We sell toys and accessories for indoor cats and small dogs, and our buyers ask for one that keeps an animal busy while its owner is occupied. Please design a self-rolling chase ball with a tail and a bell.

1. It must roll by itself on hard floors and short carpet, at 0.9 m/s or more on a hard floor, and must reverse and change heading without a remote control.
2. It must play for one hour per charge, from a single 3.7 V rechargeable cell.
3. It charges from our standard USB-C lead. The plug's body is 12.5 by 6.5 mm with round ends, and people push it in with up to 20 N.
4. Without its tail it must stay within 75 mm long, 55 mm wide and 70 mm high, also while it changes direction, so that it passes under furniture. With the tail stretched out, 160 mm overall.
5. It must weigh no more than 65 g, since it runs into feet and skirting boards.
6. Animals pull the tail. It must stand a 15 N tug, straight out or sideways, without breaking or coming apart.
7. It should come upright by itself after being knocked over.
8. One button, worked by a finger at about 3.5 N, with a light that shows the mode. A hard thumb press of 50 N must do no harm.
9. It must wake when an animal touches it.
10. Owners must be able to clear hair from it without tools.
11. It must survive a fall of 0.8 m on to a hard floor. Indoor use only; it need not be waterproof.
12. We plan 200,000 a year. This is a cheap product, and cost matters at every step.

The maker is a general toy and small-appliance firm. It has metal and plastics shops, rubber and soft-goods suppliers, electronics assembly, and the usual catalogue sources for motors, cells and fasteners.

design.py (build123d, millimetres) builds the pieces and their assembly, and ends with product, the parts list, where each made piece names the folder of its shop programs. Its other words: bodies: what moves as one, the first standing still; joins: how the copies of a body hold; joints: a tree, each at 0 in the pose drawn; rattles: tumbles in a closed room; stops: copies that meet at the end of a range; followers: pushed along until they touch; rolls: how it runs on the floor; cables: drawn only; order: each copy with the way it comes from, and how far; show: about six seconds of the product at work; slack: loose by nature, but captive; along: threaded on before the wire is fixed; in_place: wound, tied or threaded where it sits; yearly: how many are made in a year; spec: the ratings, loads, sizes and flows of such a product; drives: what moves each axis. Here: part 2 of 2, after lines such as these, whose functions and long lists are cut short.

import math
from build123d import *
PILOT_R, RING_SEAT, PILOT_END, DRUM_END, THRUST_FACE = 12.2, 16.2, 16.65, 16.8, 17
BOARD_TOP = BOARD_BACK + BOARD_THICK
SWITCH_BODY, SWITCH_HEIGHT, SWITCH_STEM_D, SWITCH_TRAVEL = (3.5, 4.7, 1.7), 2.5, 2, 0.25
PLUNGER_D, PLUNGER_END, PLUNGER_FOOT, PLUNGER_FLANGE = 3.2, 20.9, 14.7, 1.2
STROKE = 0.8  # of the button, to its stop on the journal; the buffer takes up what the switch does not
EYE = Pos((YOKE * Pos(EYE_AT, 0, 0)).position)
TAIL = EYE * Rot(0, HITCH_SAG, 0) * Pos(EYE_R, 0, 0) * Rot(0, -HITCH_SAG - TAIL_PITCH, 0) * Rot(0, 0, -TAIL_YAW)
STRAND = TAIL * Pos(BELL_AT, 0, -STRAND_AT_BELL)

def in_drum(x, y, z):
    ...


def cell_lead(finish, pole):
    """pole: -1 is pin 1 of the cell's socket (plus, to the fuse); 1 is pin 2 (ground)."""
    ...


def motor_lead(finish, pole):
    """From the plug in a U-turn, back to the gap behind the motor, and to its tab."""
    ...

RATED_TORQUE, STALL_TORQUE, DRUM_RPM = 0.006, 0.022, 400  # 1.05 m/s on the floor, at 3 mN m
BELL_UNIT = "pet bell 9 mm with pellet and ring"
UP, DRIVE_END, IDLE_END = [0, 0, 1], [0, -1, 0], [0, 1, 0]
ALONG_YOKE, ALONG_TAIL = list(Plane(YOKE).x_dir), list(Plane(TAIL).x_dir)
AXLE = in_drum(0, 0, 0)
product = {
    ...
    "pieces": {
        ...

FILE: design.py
        "Cell socket": {"bought": "connector JST BM02B-GHS-TBT, 2 poles, 1 A", "finish": "white plastic", "grams": 0.12},
        "Cell plug": {"bought": "plug JST GHR-02V-S, 2 poles, 1 A", "finish": "white plastic", "grams": 0.06},
        "Motor socket": {"bought": "connector JST BM02B-SRSS-TB, 2 poles, 1 A", "finish": "white plastic", "grams": 0.06},
        "Motor plug": {"bought": "plug JST SHR-02V-S-B, 2 poles, 1 A", "finish": "white plastic", "grams": 0.03},
        "Cord": {"bought": "braided polyester cord 1.2 mm", "material": "fabric", "finish": "#1e1e1c plastic", "grams": 0.15},
        "Teaser": {"bought": "plush teaser tail 45 x 11", "material": "fabric", "finish": "#a4c41e plastic", "grams": 0.8},
        "Bell": {"bought": BELL_UNIT, "material": "steel", "finish": "chrome", "grams": 0.65},
        "Bell pellet": {"bought": BELL_UNIT, "material": "steel", "finish": "steel", "grams": 0.11, "rattles": True},
        "Bell ring": {"bought": BELL_UNIT, "material": "steel", "finish": "chrome", "grams": 0.02},  # a split ring that lets the bell off; drawn closed
    },
    "bodies": {
        "yoke": ["Yoke-1", "Paw cap-1", "Coupler-1", "Gearmotor shaft-1"],
        "drum": ["Drum base-1", "Drum lid-1", "Tyre-1", "Toothed ring-1", "Toothed ring-2", "Screw-1", "Screw-2", "Screw-3", "Screw-4", "Gearmotor-1", "Cell-1",
                 "Foam pad-1", "Balance slug-1", "Board-1", "USB socket-1", "Switch-1", "Vibration switch-1", "Cell socket-1", "Cell plug-1", "Motor socket-1", "Motor plug-1"],
        "button": ["Button cap-1"],
        "plunger": ["Plunger-1", "Buffer-1"],
        "switch": ["Switch stem-1"],
        "tail": ["Cord-1", "Ferrule-1", "Teaser-1"],  # cord and plush are limp, and droop at rest
        "bell": ["Bell ring-1", "Bell-1", "Bell pellet-1"],
    },
    "joins": [
        ["Button cap-1", "Yoke-1", "snap"],
        ["Paw cap-1", "Yoke-1", "snap"],
        ["Buffer-1", "Plunger-1", "press"],
        *[["Tyre-1", half, "press"] for half in ("Drum base-1", "Drum lid-1")],  # stretched on, and keyed by its studs
        *[[ring, half, "snap"] for ring in ("Toothed ring-1", "Toothed ring-2") for half in ("Drum base-1", "Drum lid-1")],
        ["Foam pad-1", "Cell-1", "glue"],  # self-adhesive; squeezed by 30 % against the wall
        *[[part, "Board-1", "solder"] for part in ("USB socket-1", "Switch-1", "Vibration switch-1", "Cell socket-1", "Motor socket-1")],
        ["Cell plug-1", "Cell socket-1", "press"],  # it latches
        ["Motor plug-1", "Motor socket-1", "press"],
        ["Cord-1", "Ferrule-1", "glue"],
        ["Teaser-1", "Ferrule-1", "glue"],
    ],
    "joints": [
        {"name": "drive", "type": "hinge", "on": "yoke", "moves": "drum", "at": AXLE, "axis": DRIVE_END},
        {"name": "button", "type": "slide", "on": "yoke", "moves": "button", "at": in_drum(0, PLUNGER_END, 0), "axis": DRIVE_END, "range": [0, STROKE]},
        {"name": "plunger", "type": "slide", "on": "drum", "moves": "plunger", "at": in_drum(0, DRUM_END, 0), "axis": DRIVE_END, "range": [0, STROKE]},
        {"name": "switch", "type": "slide", "on": "drum", "moves": "switch", "at": in_drum(0, BOARD_TOP, 0), "axis": DRIVE_END, "range": [0, SWITCH_TRAVEL]},
        {"name": "tail", "type": "ball", "on": "yoke", "moves": "tail", "at": list(TAIL.position), "axis": ALONG_TAIL, "slack": True},
        {"name": "bell", "type": "hinge", "on": "tail", "moves": "bell", "at": list(STRAND.position), "axis": ALONG_TAIL, "slack": True},
    ],
    "followers": [
        {"joint": "plunger", "between": ["Plunger-1", "Button cap-1"], "toward": -1},
        {"joint": "switch", "between": ["Switch stem-1", "Buffer-1"], "toward": -1},
    ],
    "stops": [
        {"joint": "button", "at": 0, "between": ["Button cap-1", "Yoke-1"]},
        {"joint": "button", "at": STROKE, "between": ["Button cap-1", "Drum lid-1"]},  # and the base's half of the journal; the cheek only springs aside
    ],
    "drives": [{"joint": "drive", "by": ["Gearmotor-1", "Gearmotor shaft-1"], "rated": RATED_TORQUE, "peak": STALL_TORQUE, "speed": 6 * DRUM_RPM, "brake": False}],
    "rolls": {"along": [-1, 0, 0], "wheels": [["drive", "Tyre-1"]], "driven_by": "drive"},
    # VBUS: USB-C socket, 5 V, 0.1 A into the charger. VBAT: the cell, 3.7 V, 0.18 A on average and 0.8 A at stall, by two leads, the GH plug and a PTC fuse
    # that holds 0.35 A and trips at 0.7 A: a stall that the program fails to end opens it, and a start does not.
    # Motor: bridge of four MOSFETs (4 A) on VBAT, by two leads and the SH plug; a shunt reports its current, and it is shorted to a stop before it reverses.
    # There is no holding brake and no encoder.
    # Button, vibration switch, thermistor and lamps stand on the board, at pins of the controller, whose program stops the motor.
    # All leads are 28 AWG and turn with the drum: none crosses the axle's joint. The cell's two leave at its end and are taped down its side
    "cables": [cell_lead("red plastic", -1), cell_lead("black plastic", 1), motor_lead("red plastic", 1), motor_lead("black plastic", -1)],
    "order": [
        {"put": ["Drum base-1"]},
        {"group": "drive", "steps": [{"put": ["Gearmotor-1", "Gearmotor shaft-1"]}, {"put": ["Coupler-1"], "from": DRIVE_END, "travel": 8}]},
        {"put": ["@drive"], "from": UP, "travel": 15},
        {"put": ["Balance slug-1"], "from": UP, "travel": 15},
        {"group": "cell", "steps": [{"put": ["Cell-1"]}, {"put": ["Foam pad-1"], "from": [-1, 0, 0], "travel": 5}]},
        {"put": ["@cell"], "from": UP, "travel": 25},
        {"group": "board", "steps": [
            {"put": ["Board-1"]},
            {"put": ["Switch-1", "Switch stem-1"], "from": IDLE_END, "travel": 5},
            {"put": ["USB socket-1", "Vibration switch-1"], "from": IDLE_END, "travel": 5},
            {"put": ["Cell socket-1", "Motor socket-1"], "from": DRIVE_END, "travel": 5},
        ]},
        {"put": ["@board"], "from": UP, "travel": 30},
        {"put": ["Cell plug-1", "Motor plug-1"], "path": [[0, -4, 0], [0, 0, 12]]},
        {"group": "plunger", "steps": [{"put": ["Plunger-1"]}, {"put": ["Buffer-1"], "from": DRIVE_END, "travel": 3}]},
        {"put": ["@plunger"], "from": UP, "travel": 22},
        {"put": ["Drum lid-1"], "from": UP, "travel": 20},
        {"put": ["Screw-1", "Screw-2", "Screw-3", "Screw-4"], "from": UP, "travel": 25},
        {"put": ["Tyre-1"], "from": IDLE_END, "travel": 40},
        {"put": ["Toothed ring-1"], "from": DRIVE_END, "travel": 12},
        {"put": ["Toothed ring-2"], "from": IDLE_END, "travel": 12},
        {"put": ["Yoke-1"], "from": ALONG_YOKE, "travel": 45},  # its ramps spread it over rings and journals, with the caps in it too, and its hubs snap on
        {"put": ["Paw cap-1"], "from": DRIVE_END, "travel": 8},
        {"put": ["Button cap-1"], "from": IDLE_END, "travel": 8},
        {"put": ["Cord-1"], "in_place": "tied"},
        {"put": ["Bell-1", "Bell pellet-1", "Bell ring-1"], "along": "Cord-1"},
        {"put": ["Ferrule-1"], "along": "Cord-1"},
        {"put": ["Teaser-1"], "from": ALONG_TAIL, "travel": 10},
    ],
    "show": [
        {"move": {"button": STROKE}, "seconds": 0.4},
        {"move": {"button": 0}, "light": True, "seconds": 0.4},
        {"move": {"drive": 240, "tail.tilt": 15, "tail.lean": 25, "bell": 25}, "seconds": 0.9, "steady": True},
        {"move": {"drive": 480, "tail.tilt": -10, "tail.lean": -10, "bell": -25}, "seconds": 0.9, "steady": True},
        {"move": {"drive": 720, "tail.tilt": 15, "tail.lean": 25, "bell": 25}, "seconds": 0.9, "steady": True},
        {"move": {"tail.tilt": -10, "tail.lean": 0, "bell": -25}, "seconds": 0.5},
        {"move": {"drive": 360, "tail.tilt": 15, "tail.lean": 25, "bell": 25}, "seconds": 1, "steady": True},
        {"move": {"drive": 0, "tail.tilt": 0, "tail.lean": 0, "bell": 0}, "seconds": 1, "steady": True},
    ],
    "spec": {
        "grams": 55,
        "volts": 3.7,
        "run_hours": 1,
        "work": [{"drive": "button", "by": "finger", "out": "switch", "travel": SWITCH_TRAVEL, "newtons": 3.5}],
        "loads": [
            {"joint": "drive", "newton_metres": STALL_TORQUE},
            *[{"on": "Yoke-1", "newtons": 15, "way": way, "at": list(EYE.position)} for way in (ALONG_YOKE, DRIVE_END)],  # a tug at the tail, straight and sideways
            {"joint": "button", "newtons": 50},  # a thumb
        ],
    },
}
